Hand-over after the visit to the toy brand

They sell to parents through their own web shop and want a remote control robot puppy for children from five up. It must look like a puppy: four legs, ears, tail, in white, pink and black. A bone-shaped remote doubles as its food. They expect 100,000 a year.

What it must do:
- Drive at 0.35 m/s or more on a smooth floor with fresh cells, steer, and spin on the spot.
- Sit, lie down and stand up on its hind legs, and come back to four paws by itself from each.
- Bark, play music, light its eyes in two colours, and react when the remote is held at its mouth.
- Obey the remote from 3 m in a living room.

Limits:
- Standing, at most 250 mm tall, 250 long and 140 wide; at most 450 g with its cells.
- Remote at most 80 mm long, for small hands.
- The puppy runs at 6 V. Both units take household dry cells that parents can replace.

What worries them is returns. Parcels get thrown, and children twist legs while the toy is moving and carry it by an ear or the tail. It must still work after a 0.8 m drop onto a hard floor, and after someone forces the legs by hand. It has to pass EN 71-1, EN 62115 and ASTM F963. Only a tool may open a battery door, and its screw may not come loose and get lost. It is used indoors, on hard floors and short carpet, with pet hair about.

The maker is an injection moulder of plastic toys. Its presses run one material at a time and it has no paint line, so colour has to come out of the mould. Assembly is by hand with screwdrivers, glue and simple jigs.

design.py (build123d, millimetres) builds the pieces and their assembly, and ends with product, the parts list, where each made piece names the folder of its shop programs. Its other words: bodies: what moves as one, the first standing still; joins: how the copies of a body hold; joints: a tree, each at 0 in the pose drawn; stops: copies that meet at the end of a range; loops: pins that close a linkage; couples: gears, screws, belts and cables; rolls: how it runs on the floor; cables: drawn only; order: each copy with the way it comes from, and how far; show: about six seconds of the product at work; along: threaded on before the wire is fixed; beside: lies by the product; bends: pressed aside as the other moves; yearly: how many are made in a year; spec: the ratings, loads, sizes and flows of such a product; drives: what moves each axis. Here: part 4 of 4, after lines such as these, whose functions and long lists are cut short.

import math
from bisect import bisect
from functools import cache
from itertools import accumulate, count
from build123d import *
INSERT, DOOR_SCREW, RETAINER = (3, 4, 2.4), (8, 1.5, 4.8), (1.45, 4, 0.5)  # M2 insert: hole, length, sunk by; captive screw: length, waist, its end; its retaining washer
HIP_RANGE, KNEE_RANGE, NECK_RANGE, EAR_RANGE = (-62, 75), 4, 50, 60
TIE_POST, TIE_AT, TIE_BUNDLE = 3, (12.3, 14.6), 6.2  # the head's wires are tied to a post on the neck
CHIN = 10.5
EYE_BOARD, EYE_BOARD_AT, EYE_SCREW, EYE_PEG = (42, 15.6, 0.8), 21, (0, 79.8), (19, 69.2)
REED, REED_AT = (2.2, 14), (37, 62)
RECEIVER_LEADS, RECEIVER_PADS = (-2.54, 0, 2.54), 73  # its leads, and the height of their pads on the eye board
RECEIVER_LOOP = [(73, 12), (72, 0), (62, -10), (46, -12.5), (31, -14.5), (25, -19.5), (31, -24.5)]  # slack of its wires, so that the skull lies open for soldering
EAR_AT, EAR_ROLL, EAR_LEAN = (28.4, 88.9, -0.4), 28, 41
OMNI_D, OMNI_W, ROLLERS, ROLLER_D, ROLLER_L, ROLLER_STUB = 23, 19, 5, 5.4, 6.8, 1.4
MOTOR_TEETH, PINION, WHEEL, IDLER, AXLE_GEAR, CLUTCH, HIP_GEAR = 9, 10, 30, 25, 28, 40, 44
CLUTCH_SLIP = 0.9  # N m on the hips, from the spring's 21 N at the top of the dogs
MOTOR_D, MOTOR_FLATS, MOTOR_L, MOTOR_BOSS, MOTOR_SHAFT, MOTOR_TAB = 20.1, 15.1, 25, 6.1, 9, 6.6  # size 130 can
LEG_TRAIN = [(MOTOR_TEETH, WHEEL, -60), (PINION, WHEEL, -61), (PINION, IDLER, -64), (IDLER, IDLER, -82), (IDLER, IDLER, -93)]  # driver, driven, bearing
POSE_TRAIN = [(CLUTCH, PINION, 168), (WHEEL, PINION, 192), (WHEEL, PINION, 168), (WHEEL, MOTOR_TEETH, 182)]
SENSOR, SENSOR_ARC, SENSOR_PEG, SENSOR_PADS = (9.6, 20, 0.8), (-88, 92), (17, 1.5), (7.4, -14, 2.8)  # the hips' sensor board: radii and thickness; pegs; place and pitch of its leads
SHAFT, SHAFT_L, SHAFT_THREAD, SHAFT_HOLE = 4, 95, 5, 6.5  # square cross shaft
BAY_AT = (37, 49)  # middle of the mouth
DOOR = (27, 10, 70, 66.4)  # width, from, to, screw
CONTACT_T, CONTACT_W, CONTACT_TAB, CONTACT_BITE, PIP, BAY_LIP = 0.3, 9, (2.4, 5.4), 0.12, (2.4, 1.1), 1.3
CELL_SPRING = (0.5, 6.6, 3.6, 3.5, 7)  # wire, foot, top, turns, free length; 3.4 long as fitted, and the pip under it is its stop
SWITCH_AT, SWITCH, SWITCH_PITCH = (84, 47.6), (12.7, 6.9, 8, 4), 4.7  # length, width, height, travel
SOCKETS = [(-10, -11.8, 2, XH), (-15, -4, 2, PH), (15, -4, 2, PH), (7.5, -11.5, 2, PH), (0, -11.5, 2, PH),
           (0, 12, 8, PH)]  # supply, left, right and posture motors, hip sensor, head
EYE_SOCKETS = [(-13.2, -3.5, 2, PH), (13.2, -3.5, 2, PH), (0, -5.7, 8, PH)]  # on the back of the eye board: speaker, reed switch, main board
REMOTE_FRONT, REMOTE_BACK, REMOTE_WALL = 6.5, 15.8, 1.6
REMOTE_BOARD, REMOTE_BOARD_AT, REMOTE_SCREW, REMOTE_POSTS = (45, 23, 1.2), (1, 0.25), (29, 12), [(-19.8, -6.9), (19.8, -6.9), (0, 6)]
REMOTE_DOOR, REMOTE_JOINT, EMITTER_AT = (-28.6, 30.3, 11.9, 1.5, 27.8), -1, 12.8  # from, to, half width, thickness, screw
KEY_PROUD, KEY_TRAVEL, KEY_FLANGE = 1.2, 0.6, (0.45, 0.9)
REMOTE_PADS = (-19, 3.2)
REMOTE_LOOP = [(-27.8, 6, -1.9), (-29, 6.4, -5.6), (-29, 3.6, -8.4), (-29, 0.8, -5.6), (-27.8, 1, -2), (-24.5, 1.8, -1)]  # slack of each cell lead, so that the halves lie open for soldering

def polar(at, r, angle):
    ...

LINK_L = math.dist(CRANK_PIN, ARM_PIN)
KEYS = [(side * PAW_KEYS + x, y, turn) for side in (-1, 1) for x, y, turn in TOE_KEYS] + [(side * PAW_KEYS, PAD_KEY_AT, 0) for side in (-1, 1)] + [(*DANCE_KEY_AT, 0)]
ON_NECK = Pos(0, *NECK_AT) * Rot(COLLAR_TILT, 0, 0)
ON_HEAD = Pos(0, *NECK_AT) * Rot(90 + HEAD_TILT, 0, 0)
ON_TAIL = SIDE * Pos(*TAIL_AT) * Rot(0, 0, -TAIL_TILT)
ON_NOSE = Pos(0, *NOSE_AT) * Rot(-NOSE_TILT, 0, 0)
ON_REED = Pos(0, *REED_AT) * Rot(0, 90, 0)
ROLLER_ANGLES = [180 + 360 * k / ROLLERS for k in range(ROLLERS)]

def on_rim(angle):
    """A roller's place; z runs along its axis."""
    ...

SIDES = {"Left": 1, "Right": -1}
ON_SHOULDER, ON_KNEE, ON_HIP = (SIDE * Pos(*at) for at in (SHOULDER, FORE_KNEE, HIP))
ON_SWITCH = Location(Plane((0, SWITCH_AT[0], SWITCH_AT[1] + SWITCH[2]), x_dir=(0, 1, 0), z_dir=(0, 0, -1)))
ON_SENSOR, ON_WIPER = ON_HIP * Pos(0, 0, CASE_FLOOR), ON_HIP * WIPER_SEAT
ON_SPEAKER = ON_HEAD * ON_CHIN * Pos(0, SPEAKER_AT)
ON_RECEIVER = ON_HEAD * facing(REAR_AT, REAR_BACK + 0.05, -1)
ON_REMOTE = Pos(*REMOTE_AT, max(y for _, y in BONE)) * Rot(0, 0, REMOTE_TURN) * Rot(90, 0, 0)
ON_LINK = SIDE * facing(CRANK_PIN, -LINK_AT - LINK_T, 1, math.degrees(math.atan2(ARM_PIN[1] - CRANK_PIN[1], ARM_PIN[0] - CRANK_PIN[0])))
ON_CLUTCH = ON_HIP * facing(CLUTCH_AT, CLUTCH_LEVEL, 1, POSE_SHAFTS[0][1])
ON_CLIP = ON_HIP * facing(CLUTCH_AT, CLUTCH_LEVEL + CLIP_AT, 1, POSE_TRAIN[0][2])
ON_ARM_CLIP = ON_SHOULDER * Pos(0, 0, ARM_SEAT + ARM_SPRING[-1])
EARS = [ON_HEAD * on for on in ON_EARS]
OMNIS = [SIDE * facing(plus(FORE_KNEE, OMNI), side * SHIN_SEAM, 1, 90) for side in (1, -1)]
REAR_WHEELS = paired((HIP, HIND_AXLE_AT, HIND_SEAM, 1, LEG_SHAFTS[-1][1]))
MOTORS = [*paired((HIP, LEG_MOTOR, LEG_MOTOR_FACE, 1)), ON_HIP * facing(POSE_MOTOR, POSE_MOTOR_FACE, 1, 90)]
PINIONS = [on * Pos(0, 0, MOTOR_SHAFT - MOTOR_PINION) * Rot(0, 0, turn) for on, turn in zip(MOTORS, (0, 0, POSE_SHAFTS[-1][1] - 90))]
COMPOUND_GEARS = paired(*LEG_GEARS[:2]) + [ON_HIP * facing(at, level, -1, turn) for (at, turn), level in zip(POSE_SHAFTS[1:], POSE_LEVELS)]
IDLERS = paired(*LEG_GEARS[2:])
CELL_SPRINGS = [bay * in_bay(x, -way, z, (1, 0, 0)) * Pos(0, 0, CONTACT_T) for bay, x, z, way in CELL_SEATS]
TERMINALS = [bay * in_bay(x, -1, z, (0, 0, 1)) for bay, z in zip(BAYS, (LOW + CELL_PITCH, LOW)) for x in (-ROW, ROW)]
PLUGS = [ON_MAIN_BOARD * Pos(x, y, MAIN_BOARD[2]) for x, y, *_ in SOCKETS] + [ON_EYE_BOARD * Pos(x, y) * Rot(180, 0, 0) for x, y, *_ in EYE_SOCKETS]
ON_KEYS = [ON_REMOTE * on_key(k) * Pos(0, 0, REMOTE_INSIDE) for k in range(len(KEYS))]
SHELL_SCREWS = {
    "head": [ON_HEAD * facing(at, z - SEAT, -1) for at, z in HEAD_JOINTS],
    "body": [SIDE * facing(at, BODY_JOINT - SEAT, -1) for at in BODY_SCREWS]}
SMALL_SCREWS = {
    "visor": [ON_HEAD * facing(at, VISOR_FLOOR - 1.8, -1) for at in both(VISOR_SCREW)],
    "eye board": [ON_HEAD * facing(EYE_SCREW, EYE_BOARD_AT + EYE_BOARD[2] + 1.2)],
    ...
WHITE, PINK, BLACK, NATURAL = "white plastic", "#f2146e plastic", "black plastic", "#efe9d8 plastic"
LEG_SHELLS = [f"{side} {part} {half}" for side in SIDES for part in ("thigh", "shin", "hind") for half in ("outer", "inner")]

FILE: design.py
MADE = [
    ("ABS", WHITE, ["Left shell", "Right shell", "Face shell", "Skull", "Neck", *LEG_SHELLS, "Omni half", "Rear wheel", "Hip hub", "Gear plate", "Gear cover",
                    "Battery box", "Battery door", "Baffle", "Tail plug", "Remote front", "Remote back", "Remote door"]),
    ("ABS", PINK, ["Collar", "Ear base", "Ear flap", "Ear cap", *(f"{side} {joint} patch" for side in SIDES for joint in ("shoulder", "hip")), "Knee disc", "Toe key",
                   "Pad key", "Dance key"]),
    ("ABS", BLACK, ["Bib", "Nose"]),
    ("PC", BLACK, ["Visor", "Rear window"]),  # dyed to pass infrared only
    ("PC", "#6cb4f5 plastic", ["Left eye", "Right eye"]),
    ("acetal (POM)", WHITE, ["Roller"]),
    ("acetal (POM)", NATURAL, ["Pinion", "Compound gear", "Idler", "Clutch wheel", "Clutch pinion", "Hip gear", "Shoulder arm", "Shoulder sleeve"]),
    ("TPE", PINK, ["Tail"]),
    ("TPE", "black rubber", ["Tyre"]),
    ("silicone", "#d8dcdc plastic", ["Key mat"]),
    ("stainless spring steel 301", "nickel", ["Wiper"]),
    ("spring steel", "steel", ["Clutch spring", "Shoulder spring"]),
    ("steel DC01", "nickel", ["Contact terminal", "Contact bridge"]),
    ("steel DC01", "zinc steel", ["Link"]),
    ("free-cutting steel 11SMnPb30", "steel", ["Cross shaft"]),
    ("FR4", "green", ["Main board", "Eye board", "Sensor board", "Remote board"])]
MOTOR_NAME, SPEAKER_NAME = "small brushed DC motor 130, 6 V, 12500 rpm, knurled shaft", "small loudspeaker 28 x 5, 32 ohm, 0.25 W"
SWITCH_NAME = "slide switch SPDT, 12.7 x 6.9, 4 mm travel, lever 4"
STANDARD = {"Shell screw": "TAPPING 2.3x8", "Small screw": "TAPPING 2x6", "Shaft screw": "ISO7045 M2x8", "Cell": "CELL AAA", "Emitter": "LED 3", "Magnet": "MAGNET 8x6",
            "Neck ring": "ORING 20x1.5", "Knee ring": "ORING 5x1.5", "Ear ring": "ORING 3x1", "Gear pin": "ISO2338 1.5x12", "Clutch pin": "ISO2338 2x24",
            "Front axle": "ISO2338 2x24", "Rear axle": "ISO2338 2x18", "Clutch clip": "DIN6799 4", "Shoulder clip": "DIN6799 8",
            "Door insert": "INSERT M2x4", "Wiper screw": "TAPPING 2x4"}
# The shaft screws have a locking patch
UNITS = {
    "Motor": (MOTOR_NAME, "steel", "zinc steel", 16.6), "Motor shaft": (MOTOR_NAME, "steel", "steel", 0.27),
    "Speaker": (SPEAKER_NAME, "zinc steel", "zinc steel", 5.3), "Speaker cone": (SPEAKER_NAME, "polyester film", "black", 0.16),
    "Power switch": (SWITCH_NAME, "zinc steel", "zinc steel", 1.54), "Power switch lever": (SWITCH_NAME, "pom", BLACK, 0.3),
    "Capacitor": ("ceramic disc capacitor 100 nF, 50 V", "ceramic", "#c98a3a plastic", 0.1),
    "Contact spring": (f"conical battery spring for AAA, nickel-plated, wire {CELL_SPRING[0]}, free length {CELL_SPRING[-1]}, 1.3 N/mm", "spring steel", "nickel", 0.09),
    "Ribbon": ("satin ribbon 6 wide", "polyester film", "white plastic", 0.05),
    "Door screw": ("captive countersunk screw M2 x 8, cross recess, waisted shank", "steel", "zinc steel", 0.17),
    "Retaining washer": ("nylon retaining washer for a captive M2 screw, 1.45 x 4 x 0.5", "pa66", NATURAL, 0.006),
    "Reed switch": ("reed switch 2.2 x 14, normally open, 0.5 A, pull-in 10 to 15 AT", "glass", "clear", 0.1),
    "Rear receiver": ("infrared receiver 38 kHz, 3.3 V, three leads, in a steel shield", "zinc steel", "zinc steel", 0.4),
    "Socket": ("JST PH header B2B-PH-K, 2 A", "PA6", NATURAL, 0.1), "Plug": ("JST PH housing PHR-2 with crimps, 2 A", "PA6", NATURAL, 0.1),
    "Supply socket": ("JST XH header B2B-XH-A, 3 A", "PA6", NATURAL, 0.2), "Supply plug": ("JST XH housing XHP-2 with crimps, 3 A", "PA6", NATURAL, 0.2),
    "Head socket": ("JST PH header B8B-PH-K, 2 A", "PA6", NATURAL, 0.4), "Head plug": ("JST PH housing PHR-8 with crimps, 2 A", "PA6", NATURAL, 0.4),
    "Cable tie": ("cable tie 2.5 x 100, nylon, 80 N", "pa66", NATURAL, 0.1), "Carbon pill": ("conductive rubber contact pill 2.4 x 0.4", "silicone", "black rubber", 0.002),
    "Link screw": ("washer-head tapping screw 2 x 4", "steel", "zinc steel", 0.22), "Nose screw": ("washer-head tapping screw 2 x 6", "steel", "zinc steel", 0.26)}
pieces = {name: {"folder": name.lower().replace(" ", "_"), "material": material, "finish": finish} for material, finish, names in MADE for name in names}
pieces |= {name: {"bought": size} for name, size in STANDARD.items()}
pieces |= {name: dict(zip(("bought", "material", "finish", "grams"), unit)) for name, unit in UNITS.items()}
pieces["Emitter"]["finish"] = "clear"
pieces["Cell"]["grams"] = 11.5  # alkaline
for name, pitch, start, end in (("Link screw", -0.9, 0, 4), ("Nose screw", -0.9, 0, 6), ("Door screw", 0.4, DOOR_SCREW[2], DOOR_SCREW[0])):
    pieces[name]["threads"] = [{"male": True, "d": 2, "pitch": pitch, "from": [0, 0, -start], "to": [0, 0, -end]}]
pieces["Cross shaft"]["threads"] = [{"male": False, "d": 2, "pitch": 0.4, "from": [0, 0, end * SHAFT_L / 2], "to": [0, 0, end * (SHAFT_L / 2 - SHAFT_THREAD)]} for end in (1, -1)]
for name in ("Contact spring", "Wiper", "Ribbon", "Speaker cone", "Cable tie", "Retaining washer"):
    pieces[name]["flexible"] = True


def copies(name, *numbers):
    return [f"{name}-{k}" for k in numbers]


def ones(*names):
    return [f"{name}-1" for name in names]


def numbered(name, uses):
    numbers = count(1)
    return {use: [f"{name}-{next(numbers)}" for _ in places] for use, places in uses.items()}


def spot(on, *at):
    return [round(v, 3) for v in (on * Pos(*at or (0, 0, 0))).position]


def aim(on, *way):
    return [round(v, 5) for v in (on * Pos(*way or (0, 0, 1))).position - on.position]


def share(names, k):
    """The left (0) or the right (1) half of a list."""
    return names[k * len(names) // 2:(k + 1) * len(names) // 2]


def put(names, way=None, travel=30):
    return {"put": names} | ({"from": list(way), "travel": travel} if way else {})


X, FROM_LEFT, FROM_RIGHT = [1, 0, 0], (1, 0, 0), (-1, 0, 0)
SCREWS = numbered("Shell screw", SHELL_SCREWS) | numbered("Small screw", SMALL_SCREWS)
KEY_COPIES = copies("Toe key", *range(1, 7)) + copies("Pad key", 1, 2) + ones("Dance key")
PILLS = copies("Carbon pill", *range(1, len(KEYS) + 1))
PLUG_COPIES = [ones("Supply socket", "Supply plug"), *((f"Socket-{k}", f"Plug-{k}") for k in (1, 2, 3, 4)), ones("Head socket", "Head plug"),
               *((f"Socket-{k}", f"Plug-{k}") for k in (5, 6)), ("Head socket-2", "Head plug-2")]
HEADERS, HOUSINGS = (list(row) for row in zip(*PLUG_COPIES))
bodies = {"body": ones("Left shell"),
          "hips": ones("Hip gear", "Wiper", "Wiper screw", "Link screw") + copies("Hip hub", 1, 2) + SCREWS["crown"] + SCREWS["hind"] + SCREWS["hub"],
          "shoulders": ones("Cross shaft", "Shoulder arm", "Shoulder sleeve", "Shoulder spring", "Shoulder clip") + copies("Shaft screw", 1, 2) + copies("Link screw", 2)
          + SCREWS["knee"] + copies("Knee ring", 1, 2),
          "head": ones("Neck", "Neck ring", "Cable tie", "Face shell", "Skull", "Rear window", "Rear receiver", "Visor", "Left eye", "Right eye", "Eye board", "Baffle", "Nose", "Nose screw", "Reed switch",
                       "Speaker", "Speaker cone") + [copy for pair in PLUG_COPIES[len(SOCKETS):] for copy in pair]
          + copies("Ear base", 1, 2) + copies("Ear ring", 1, 2, 3, 4) + SCREWS["head"] + SCREWS["visor"] + SCREWS["eye board"]}
joints, joins, couples, stops, drives, order = [], [], [], [], [], []


def joint(name, parent, members, on, axis=X, kind="hinge", **more):
    bodies.setdefault(name, members)
    joints.append({"name": name, "type": kind, "on": parent, "moves": name, "at": spot(on), "axis": axis} | more)


def gear_train(parent, output, last, stages):
    """From the output back to the motor: (name, copies, place, own teeth, the teeth that they meet)."""
    for name, members, on, own, met in stages:
        joint(name, parent, members, on)
        couples.append({"follows": name, "drive": output, "ratio": -met / own, "between": [members[0], last]})
        output, last = name, members[name == "clutch"]


def drive(name, motor, ratio, meshes, most=math.inf):
    """The 130 motor gives 0.7 mN m at 10,000 rpm and stalls at 3.6; each mesh loses 8%."""
    gain = ratio * 0.92 ** meshes
    drives.append({"joint": name, "by": [f"Motor-{motor}", f"Motor shaft-{motor}"], "rated": round(0.0007 * gain, 4), "peak": round(min(0.0036 * gain, most), 4),
                   "speed": round(60000 / ratio)})


joint("hips", "body", [], ON_HIP, range=list(HIP_RANGE))
joint("shoulders", "body", [], ON_SHOULDER)
joint("link", "hips", ones("Link"), ON_LINK)

gear_train("body", "hips", "Hip gear-1", [
    ("clutch", ones("Clutch pinion", "Clutch wheel", "Clutch spring", "Clutch clip"), ON_CLUTCH, PINION, HIP_GEAR),
    *((f"posture gear {k}", copies("Compound gear", 4 + k), COMPOUND_GEARS[3 + k], PINION, met) for k, met in enumerate((CLUTCH, WHEEL, WHEEL), 1)),
    ("posture rotor", copies("Pinion", 3) + copies("Motor shaft", 3), PINIONS[2], MOTOR_TEETH, WHEEL)])
drive("hips", 3, HIP_GEAR * CLUTCH * WHEEL ** 3 / PINION ** 4 / MOTOR_TEETH, len(POSE_TRAIN) + 1, CLUTCH_SLIP)
joint("head", "body", [], ON_NECK, aim(ON_NECK), range=[-NECK_RANGE, NECK_RANGE], holds_by=ones("Neck ring", "Left shell"))
joint("power switch", "body", ones("Power switch lever"), ON_SWITCH, [0, 1, 0], "slide", range=[0, SWITCH[3]])
stops += [{"joint": "hips", "at": at, "between": ones("Hip hub", "Left shell")} for at in HIP_RANGE]
stops += [{"joint": "head", "at": way * NECK_RANGE, "between": ones("Neck", shell)} for way, shell in ((1, "Right shell"), (-1, "Left shell"))]

for n, on in enumerate(MOTORS, 1):
    joins += [[f"Pinion-{n}", f"Motor shaft-{n}", "press"], [f"Capacitor-{n}", f"Motor-{n}", "solder"]]
    order.append({"group": f"motor {n}", "steps": [put([f"Motor-{n}", f"Motor shaft-{n}"]), put([f"Pinion-{n}"], aim(on)), put([f"Capacitor-{n}"], aim(on, 0, 0, -1), 10)]})

for k, (hand, sign) in enumerate(SIDES.items()):
    side, n, out, inward = hand.lower(), k + 1, (sign, 0, 0), (-sign, 0, 0)
    thigh, shin, hind = ([f"{hand} {part} inner-1", f"{hand} {part} outer-1"] for part in ("thigh", "shin", "hind"))
    shoulder_patch, hip_patch, fore_disc, hind_disc = ones(f"{hand} shoulder patch", f"{hand} hip patch") + copies("Knee disc", 2 * k + 1, 2 * k + 2)
    rollers, halves, caps = copies("Roller", *range(ROLLERS * k + 1, ROLLERS * n + 1)), copies("Omni half", 2 * k + 1, 2 * k + 2), copies("Ear cap", 2 * k + 1, 2 * k + 2)
    ear_rings = copies("Ear ring", 2 * k + 1, 2 * k + 2)
    pins, gears = copies("Gear pin", *range(5 * k + 1, 5 * n + 1)), copies("Compound gear", 2 * k + 1, 2 * k + 2) + copies("Idler", *range(3 * k + 1, 3 * n + 1))
    motor, shaft, pinion_copy, wheel, tyre_copy = (f"{name}-{n}" for name in ("Motor", "Motor shaft", "Pinion", "Rear wheel", "Tyre"))
    rear_axle, front_axle, flap, base = (f"{name}-{n}" for name in ("Rear axle", "Front axle", "Ear flap", "Ear base"))
    bodies["shoulders"] += [*thigh, shoulder_patch, fore_disc]
    bodies["hips"] += [*hind, hip_patch, hind_disc, motor, f"Capacitor-{n}", rear_axle, *pins]

    joint(f"{side} knee", "shoulders", [*shin, front_axle, SCREWS["shin"][k]], ON_KNEE, range=[-KNEE_RANGE, 0], holds_by=[f"Knee ring-{n}", shin[0]])
    joint(f"{side} omni wheel", f"{side} knee", halves, OMNIS[k])
    for m, (copy, angle) in enumerate(zip(rollers, ROLLER_ANGLES), 1):
        joint(f"{side} roller {m}", f"{side} omni wheel", [copy], OMNIS[k] * on_rim(angle), aim(OMNIS[k] * on_rim(angle)))
    joint(f"{side} wheel", "hips", [wheel, tyre_copy], REAR_WHEELS[k])
    places = share(COMPOUND_GEARS[:4], k) + share(IDLERS, k)
    meshes = [(PINION, WHEEL), (PINION, IDLER), (IDLER, IDLER), (IDLER, IDLER), (IDLER, AXLE_GEAR)]
    gear_train("hips", f"{side} wheel", wheel, [*((f"{side} gear {m + 1}", [gears[m]], places[m], *meshes[m]) for m in range(4, -1, -1)),
                                                (f"{side} rotor", [pinion_copy, shaft], PINIONS[k], MOTOR_TEETH, WHEEL)])
    drive(f"{side} wheel", n, WHEEL ** 2 * AXLE_GEAR / PINION ** 2 / MOTOR_TEETH, len(LEG_TRAIN) + 1)
    joint(f"{side} ear", "head", [flap, *caps], EARS[k], aim(EARS[k], 1, 0, 0), range=[-EAR_LEAN, EAR_RANGE - EAR_LEAN], holds_by=[ear_rings[0], flap])
    stops += [{"joint": f"{side} knee", "at": at, "between": [shin[1], thigh[1]]} for at in (-KNEE_RANGE, 0)]
    stops += [{"joint": f"{side} ear", "at": at, "between": [flap, base]} for at in (-EAR_LEAN, EAR_RANGE - EAR_LEAN)]
    joins += [[*pair, "press"] for pair in ((tyre_copy, wheel), *((copy, hind[0]) for copy in (*pins, rear_axle)))]  # the tyre is stretched over its rim's bead
    joins += [[*pair, "glue"] for pair in ((shoulder_patch, thigh[1]), (hip_patch, hind[1]), (fore_disc, thigh[1]), (hind_disc, hind[1]), (f"{hand} eye-1", "Visor-1"),
                                           halves, *((cap, flap) for cap in caps))]

    order += [
        {"group": f"{side} ear", "steps": [put([base]), *(put([ring], aim(EARS[k], way, 0, 0), 12) for ring, way in zip(ear_rings, (1, -1))),
                                          put([flap], aim(EARS[k] * Rot(EAR_LEAN, 0, 0), 0, 1, 0)), *(put([cap], aim(EARS[k], way, 0, 0), 12) for cap, way in zip(caps, (1, -1)))]},
        {"group": f"{side} omni wheel", "steps": [put(halves[1:]), put(rollers, FROM_LEFT, 15), put(halves[:1], FROM_LEFT, 15)]},
        {"group": f"{side} shin", "steps": [put(shin[:1]), put([front_axle], out), put([f"@{side} omni wheel"], out), put(shin[1:], out), put([SCREWS["shin"][k]], inward)]},
        {"group": f"{side} fore leg", "steps": [put(thigh[:1]), put([f"Knee ring-{n}"], out), put([f"@{side} shin"], out), put(thigh[1:], out), put([SCREWS["knee"][k]], inward),
                                               put([shoulder_patch], (0, 0, 1)), put([fore_disc], out)]},
        {"group": f"{side} wheel", "steps": [put([wheel]), put([tyre_copy], inward, 15)]},
        {"group": f"{side} hind leg", "steps": [put(hind[:1]), put([*pins, rear_axle], out), put([f"@motor {n}"], inward, 40),
                                                put([f"@{side} wheel"], out), *(put([gear], out) for gear in gears),
                                               put(hind[1:], out), put([SCREWS["crown"][k]], out), put(share(SCREWS["hind"], k), inward), put([hip_patch], (0, 0, 1)),
                                                put([hind_disc], out)]}]

for copy, on in zip(KEY_COPIES, ON_KEYS):
    joint(copy.lower().replace("-", " "), "body", [copy], on, aim(on, 0, 0, -1), "slide", range=[0, KEY_TRAVEL], holds_by=[copy, "Key mat-1"])

CONTACTS = copies("Contact terminal", 1, 2) + copies("Contact bridge", 1, 2, 3), copies("Contact terminal", 3, 4) + copies("Contact bridge", 4)
SPRUNG = ["Contact bridge-1", "Contact terminal-2", "Contact bridge-3", "Contact bridge-2", "Contact bridge-4", "Contact terminal-4"]  # at each cell's flat end
POSE_PIN_COPIES = copies("Gear pin", 11, 12, 13) + ones("Clutch pin")
# The plugs hold in their headers by a friction latch, and come out by hand
joins += [[*pair, "press"] for pair in (ones("Tail plug", "Tail"), *PLUG_COPIES, *((copy, "Gear plate-1") for copy in POSE_PIN_COPIES),
                                        ("Door insert-1", "Battery box-1"), ("Door insert-2", "Remote back-1"), *((f"Retaining washer-{n}", f"Door screw-{n}") for n in (1, 2)),
                                        *((copy, box) for names, box in zip(CONTACTS, ones("Battery box", "Remote back")) for copy in names))]
joins += [[header, "Main board-1" if k < len(SOCKETS) else "Eye board-1", "solder"] for k, header in enumerate(HEADERS)] + [[*ones("Emitter", "Remote board"), "solder"]]
joins += [[f"Contact spring-{n}", plate, "solder"] for n, plate in enumerate(SPRUNG, 1)]
joins += [[*ones("Collar", f"{side} shell"), "snap"] for side in SIDES] + [[*ones("Cable tie", "Neck"), "tie"]]
joins += [[pill, "Key mat-1", "glue"] for pill in PILLS]  # the pills bond to the mat as it is pressed
joins += [[*ones(*pair), "glue"] for pair in (("Bib", "Left shell"), ("Speaker", "Face shell"), ("Reed switch", "Face shell"),
                                              ("Ribbon", "Battery box"), ("Magnet", "Remote front"), ("Rear window", "Skull"), ("Rear receiver", "Rear window"))]

FORWARD, BACKWARD, UP_NECK, DOWN, DOOR_SIDE = aim(ON_HEAD), aim(ON_HEAD, 0, 0, -1), aim(ON_NECK), (0, 0, -1), aim(ON_REMOTE, 0, 0, -1)
order += [{"group": f"contact {n}", "steps": [put([plate]), put([f"Contact spring-{n}"], aim(on), 10)]} for n, (plate, on) in enumerate(zip(SPRUNG, CELL_SPRINGS), 1)]
order += [
    {"group": "visor", "steps": [put(ones("Visor")), put(ones("Left eye", "Right eye"), FORWARD)]},
    {"group": "eye board", "steps": [put(ones("Eye board")), put(HEADERS[len(SOCKETS):], BACKWARD, 12)]},
    {"group": "face", "steps": [put(ones("Face shell")), put(["@eye board"], FORWARD), put(ones("Baffle"), FORWARD), put(SCREWS["eye board"], FORWARD),
                                put(["@visor"], FORWARD), put(SCREWS["visor"], BACKWARD), put(ones("Nose"), aim(ON_HEAD * ON_NOSE)),
                                {"put": ones("Nose screw"), "path": [aim(ON_HEAD * ON_NOSE, 0, 0, -20), aim(ON_HEAD, 0, 0, -60)]}, put(ones("Reed switch"), BACKWARD, 70),
                                put(ones("Speaker", "Speaker cone"), aim(ON_SPEAKER, 0, -1, 0), 50), put(HOUSINGS[len(SOCKETS):-1], BACKWARD)]},
    {"group": "clutch", "steps": [put(ones("Clutch pinion")), put(ones("Clutch wheel"), FROM_LEFT), put(ones("Clutch spring"), FROM_LEFT),
                                  put(ones("Clutch clip"), aim(ON_CLIP, -1, 0, 0), 10)]},
    {"group": "hip gear", "steps": [put(ones("Hip gear")), put(ones("Wiper"), FROM_RIGHT, 15), put(ones("Wiper screw"), FROM_RIGHT, 15)]},
    {"group": "posture drive", "steps": [put(ones("Gear plate")), put(POSE_PIN_COPIES, FROM_LEFT), put(ones("Sensor board"), FROM_LEFT), put(["@hip gear"], FROM_LEFT),
                                         put(["@clutch"], FROM_LEFT), put(["@motor 3"], FROM_LEFT, 40),
                                         *(put([gear], FROM_LEFT) for gear in copies("Compound gear", 5, 6, 7)),
                                         put(ones("Gear cover"), FROM_LEFT), put(SCREWS["case"], FROM_RIGHT)]},
    {"group": "battery box", "steps": [put(ones("Battery box")), put(["Door insert-1"], DOWN), put(["Contact terminal-1"], (0, 0, 1)), put(["@contact 2"], (0, 0, 1)),
                                       *(put([f"@contact {n}"], DOWN) for n in (1, 3, 4)), put(ones("Ribbon"), DOWN)]},
    {"group": "main board", "steps": [put(ones("Main board")), put(HEADERS[:len(SOCKETS)], (0, 1, 0), 12)]},
    {"group": "neck", "steps": [put(ones("Neck")), {"put": ones("Neck ring"), "from": aim(ON_NECK, 0, 0, -1), "travel": 10}]},
    {"group": "tail", "steps": [put(ones("Tail")), put(ones("Tail plug"), aim(ON_TAIL, 0, -1, 0))]},
    {"group": "skull", "steps": [put(ones("Skull")), put(ones("Rear window"), FORWARD), put(ones("Rear receiver"), FORWARD)]},
    {"group": "shoulder clutch", "steps": [put(ones("Shoulder sleeve")), put(ones("Shoulder arm"), FROM_LEFT, 60), put(ones("Shoulder spring"), FROM_LEFT, 60),
                                           put(ones("Shoulder clip"), aim(ON_ARM_CLIP, -1, 0, 0), 20)]},
    {"group": "right side", "steps": [put(ones("Right shell")), put(["@right hind leg"], FROM_RIGHT), put(["Hip hub-2"], FROM_LEFT), put(share(SCREWS["hub"], 1), FROM_LEFT),
                                      put(["@right fore leg"], FROM_RIGHT), put(ones("Cross shaft"), FROM_LEFT, 60), put(["Shaft screw-2"], FROM_RIGHT),
                                      put(["@shoulder clutch"], FROM_LEFT, 80), put(ones("Link"), FROM_LEFT), put(copies("Link screw", 1, 2), FROM_LEFT)]},
    {"group": "remote back", "steps": [put(ones("Remote back")), put(["Door insert-2", "Contact terminal-3"], DOOR_SIDE), *(put([f"@contact {n}"], DOOR_SIDE) for n in (5, 6))]},
    {"group": "remote board", "steps": [put(ones("Remote board")), put(ones("Emitter"), DOOR_SIDE, 10)]},
    {"group": "key mat", "steps": [put(ones("Key mat")), put(PILLS, DOOR_SIDE, 5)]},
    {"group": "remote", "steps": [put(ones("Remote front")), put(KEY_COPIES + ones("Magnet"), DOOR_SIDE, 10), put(["@key mat"], DOOR_SIDE, 10),
                                  put(["@remote board"], DOOR_SIDE, 10), put(["@remote back"], DOOR_SIDE),
                                  put(SCREWS["remote"], DOOR_SIDE), put(copies("Cell", 5, 6) + ["Retaining washer-2"], DOOR_SIDE),
                                  {"put": ones("Remote door"), "turn": {"at": spot(ON_REMOTE, REMOTE_DOOR[0], 0, -REMOTE_BACK), "axis": aim(ON_REMOTE, 0, 1, 0), "angle": 7},
                                   "path": [aim(ON_REMOTE, 1.2, 0, 0), aim(ON_REMOTE, 0, 0, -20)]}, put(["Door screw-2"], DOOR_SIDE)]},
    put(ones("Left shell")), put(["@left hind leg"], FROM_LEFT), put(["Hip hub-1"], FROM_RIGHT), put(share(SCREWS["hub"], 0), FROM_RIGHT), put(["@posture drive"], FROM_RIGHT, 50),
    put(["@battery box"], FROM_RIGHT), put(ones("Power switch", "Power switch lever"), FROM_RIGHT), put(["@main board"], FROM_RIGHT), put(["@neck"], FROM_RIGHT),
    put(["@tail"], FROM_RIGHT), *({"put": [copy], "path": [[0, 7, 0], [-40, 0, 0]]} for copy in HOUSINGS[:len(SOCKETS)]),
    put(["@right side"], FROM_RIGHT, 90), put(SCREWS["body"], FROM_RIGHT, 40), put(ones("Bib"), UP_NECK, 50), put(ones("Collar"), UP_NECK),
    put(["@left fore leg"], FROM_LEFT), put(["Shaft screw-1"], FROM_LEFT),
    put(["@face"], FORWARD), put(HOUSINGS[-1:], BACKWARD), {"put": ones("Cable tie"), "in_place": "tied"}, put(["@left ear", "@right ear"], BACKWARD),
    put(["@skull"], BACKWARD), put(SCREWS["head"], BACKWARD, 50), put(copies("Cell", 1, 2), DOWN), put(copies("Cell", 3, 4), DOWN), put(["Retaining washer-1"], DOWN),
    {"put": ones("Battery door"), "turn": {"at": [0, DOOR[1] - 2, BAY_AT[1]], "axis": X, "angle": -7}, "path": [[0, 2.4, -0.3], [0, 0, -20]]}, put(["Door screw-1"], DOWN),
    put(["@remote"], (0, 0, 1))]


def cord(colour, *runs, d=1):
    """runs: (body, points), in turn."""
    route = [(body, Vector(*point)) for body, points in runs for point in points]
    ways = [(route[min(k + 1, len(route) - 1)][1] - route[max(k - 1, 0)][1]).normalized() for k in range(len(route))]
    return {"d": d, "finish": f"{colour} plastic", "through": [[body, spot(Pos(at)), spot(Pos(way))] for (body, at), way in zip(route, ways)]}


def terminal_of(k, pole):
    """Where a wire leaves one pole of a plug."""
    _, _, poles, (pitch, _, _, high) = (SOCKETS + EYE_SOCKETS)[k]
    return "body" if k < len(SOCKETS) else "head", [spot(PLUGS[k], pitch * (pole - (poles - 1) / 2), 0, high + 2)]


def lead(colour, k, pole, *runs, d=1):
    cable = cord(colour, terminal_of(k, pole), *runs, d=d)
    cable["through"][0][2] = aim(PLUGS[k])
    return cable


def shifted(points, x=0, z=0):
    return [(p[0] + x, p[1], p[2] + z) for p in points]


def up_the_neck(x, column, row):
    """From the neck's foot to its place in the cable tie."""
    tied = ((column + 0.5) * 0.85, TIE_AT[0] - 1.3 - 0.85 * row)
    return "head", [spot(ON_NECK, x, 2.5 - row, -5), spot(ON_NECK, x / 2, 6.5 - row, 5.5), *(spot(ON_NECK, *tied, TIE_AT[1] + z) for z in (-1.6, 2.4))]


# Rails: 6 V from four AAA cells, through the power switch, a MOSFET that blocks reversed cells and a 2 A resettable fuse: 0.8 A running, 2.4 A with all three motors stalled;
# 3.3 V, 150 mA, from the main board's regulator; 3 V, 100 mA in pulses, from the remote's two cells through a MOSFET and fuse of its own.
# Left, right and posture motor: one MOSFET bridge each (4 A), which brakes by shorting the motor, plugs 2, 3 and 4. Each has a shunt, by which the controller
# cuts a stalled motor off, and a 0.35 A resettable fuse. Hip sensor: 13 fields on a resistor ladder, an analogue input, plug 5.
# Plug 6, through the neck to the eye board: eye lamps (two outputs), infrared receivers with joined outputs and reed switch (two inputs), and the speaker's two leads (voice chip and transistor).
# The power switch cuts all drives. The wheels have no encoders.
# The leg motors' leads lie in a loop behind the switch, which pays out as the hips swing. A drop of hot melt holds them in each hub's window; it isn't drawn
TAB_TIP = CONTACT_W / 2 + CONTACT_TAB[1] - 0.8
TABS = [spot(on, TAB_TIP, 0, 0) for on in TERMINALS]
cables = [
    cord("red", ("body", [TABS[0], (-8.5, 10.2, 72.6), (-12.5, 9, 68), (-13.4, 20, 57), (-13.4, 56, 56), (-10, 70, 57.6), (-6, 78.5, 58.2),
                          spot(ON_SWITCH, -SWITCH_PITCH, -0.2, -2.6)])),
    lead("red", 0, 0, ("body", [(13.4, 9, 60), (13.4, 56, 56), (9.5, 73, 58), (5.5, 81.5, 58.2), spot(ON_SWITCH, 0, 0.2, -2.6)])),
    lead("black", 0, 1, ("body", [(8, 1.5, 66), (5.8, 8.5, 71.5), TABS[1]]))]
for pole, (colour, way) in enumerate((("red", 1), ("blue", -1))):
    for k, side in enumerate(SIDES.values()):
        hub_points = [spot(MOTORS[k], x * way, side * y, -MOTOR_L - 2) for x, y in ((0.8, -10.2), (2.2, -6), (MOTOR_TAB, -1))]
        loop = [(side * x, y, 59 + 0.6 * way) for x, y in ((15.6, 78), (15.8, 92), *(polar((11.8, 100), 4, angle) for angle in range(0, 181, 45)))]
        cables.append(lead(colour, 1 + k, pole if side > 0 else 1 - pole,
                           ("body", shifted([(side * 16, 10, 66), (side * 16, 56, 60)], x=0.6 * way * side) + loop + [(side * 9.5, 93 + way, 58.4 + 0.6 * way)]),
                           ("hips", hub_points)))
    cables.append(lead(colour, 3, pole, ("body", [(-13 - pole, 4, 68 - pole), (-15.6 - pole, 12.5, 74 + 2 * pole), spot(MOTORS[2], -way * MOTOR_TAB, 1, -MOTOR_L - 2.5)])))
    pad = ON_SENSOR * Pos(SENSOR_PADS[0] + way * SENSOR_PADS[2] / 2, SENSOR_PADS[1])
    cables.append(lead("yellow", 4, pole, ("body", [*shifted([(-5, 4, 61.3), (-13.8, 9, 61.5), (-13.8, 36, 66), (-13.2, 62, 67), (-7.6, 69, 67.5), (-7, 84, 65)], z=1.2 * pole),
                                                    spot(pad, 0, 0, -3), spot(pad)])))
    cables.append(lead("white", 6, pole, ("head", [spot(ON_HEAD, -12 + way, 64, 6), spot(ON_HEAD, -7 + way, CHIN + 20, 10), spot(ON_SPEAKER, 1.4 * way, -8.8, -3.9)]), d=0.8))
    cables.append(lead("green", 7, pole, ("head", [spot(ON_HEAD, 12 + way, 64, 6), spot(ON_HEAD, 4 + way * 8, 52, 18), spot(ON_HEAD, way * 9.5, 40, 55),
                                                   spot(ON_HEAD * ON_REED, 0, 0, way * (REED[1] / 2 + 2.5))]), d=0.8))
for pole, colour in enumerate(("orange", "blue", "yellow", "green", "red", "black", "white", "white")):
    x = 3.5 - pole
    cables.append(lead(colour, 5, pole, ("body", [(1.4 * x, -0.5, 92.5)]), up_the_neck(x, 1 - pole // 2, pole % 2),
                       ("head", [spot(ON_HEAD, x, 45, 0), spot(ON_HEAD, 2 * x, 63, 4), spot(PLUGS[-1], 2 * x, 0, 11)]), terminal_of(len(PLUGS) - 1, 7 - pole), d=0.8))
for colour, x in zip(("red", "black", "yellow"), RECEIVER_LEADS):
    cables.append(cord(colour, ("head", [spot(ON_HEAD, x, RECEIVER_PADS, EYE_BOARD_AT), *(spot(ON_HEAD, x, y, z) for y, z in RECEIVER_LOOP),
                                         spot(ON_RECEIVER, x, 6.5, -1.8)]), d=0.8))
for colour, on, way in zip(("red", "black"), TERMINALS[2:], (1, -1)):
    pad = (REMOTE_PADS[0], way * REMOTE_PADS[1])
    cables.append(cord(colour, ("body", [spot(on, TAB_TIP - 1, 0, 0), *(spot(ON_REMOTE, x, way * y, z) for x, y, z in REMOTE_LOOP),
                                         spot(ON_REMOTE, *pad, REMOTE_BOARD_AT[1])]), d=0.8))

product = {
    "name": "Remote-controlled stunt puppy",
    "yearly": 100000,
    "pieces": pieces, "bodies": bodies, "joins": joins, "joints": joints, "stops": stops, "couples": couples, "drives": drives,
    "loops": [{"between": ["link", "shoulders"], "at": spot(ON_LINK, LINK_L, 0, 0), "axis": X}],
    "rolls": {"along": [0, -1, 0], "wheels": [["left wheel", "Tyre-1"], ["right wheel", "Tyre-2"],
                                              *([f"{side} omni wheel", *share(copies("Roller", *range(1, 2 * ROLLERS + 1)), k)] for k, side in enumerate(("left", "right")))]},
    "bends": [["Key mat-1", copy] for copy in KEY_COPIES] + [ones("Wiper", "Sensor board")],
    "beside": ones("Remote front", "Remote back"),
    "cables": cables,
    "order": order,
    "show": [{"light": True, "seconds": 0.4}, {"move": {"roll": -70}, "seconds": 1.1},
             {"move": {"hips": -48, "left knee": -KNEE_RANGE, "right knee": -KNEE_RANGE, "head": 45, "left ear": -30, "right ear": -30}, "seconds": 1.1},
             {"move": {"left knee": 0, "right knee": 0, "hips": 68, "head": -35, "left ear": 0, "right ear": 0}, "seconds": 1.5},
             {"move": {"hips": 0, "head": 0}, "seconds": 1}, {"move": {"roll": 0}, "seconds": 1.1}],
    "spec": {"grams": 530, "volts": 6},  # added up from the volumes: the dog about 475 and the remote about 55, each with its cells
}
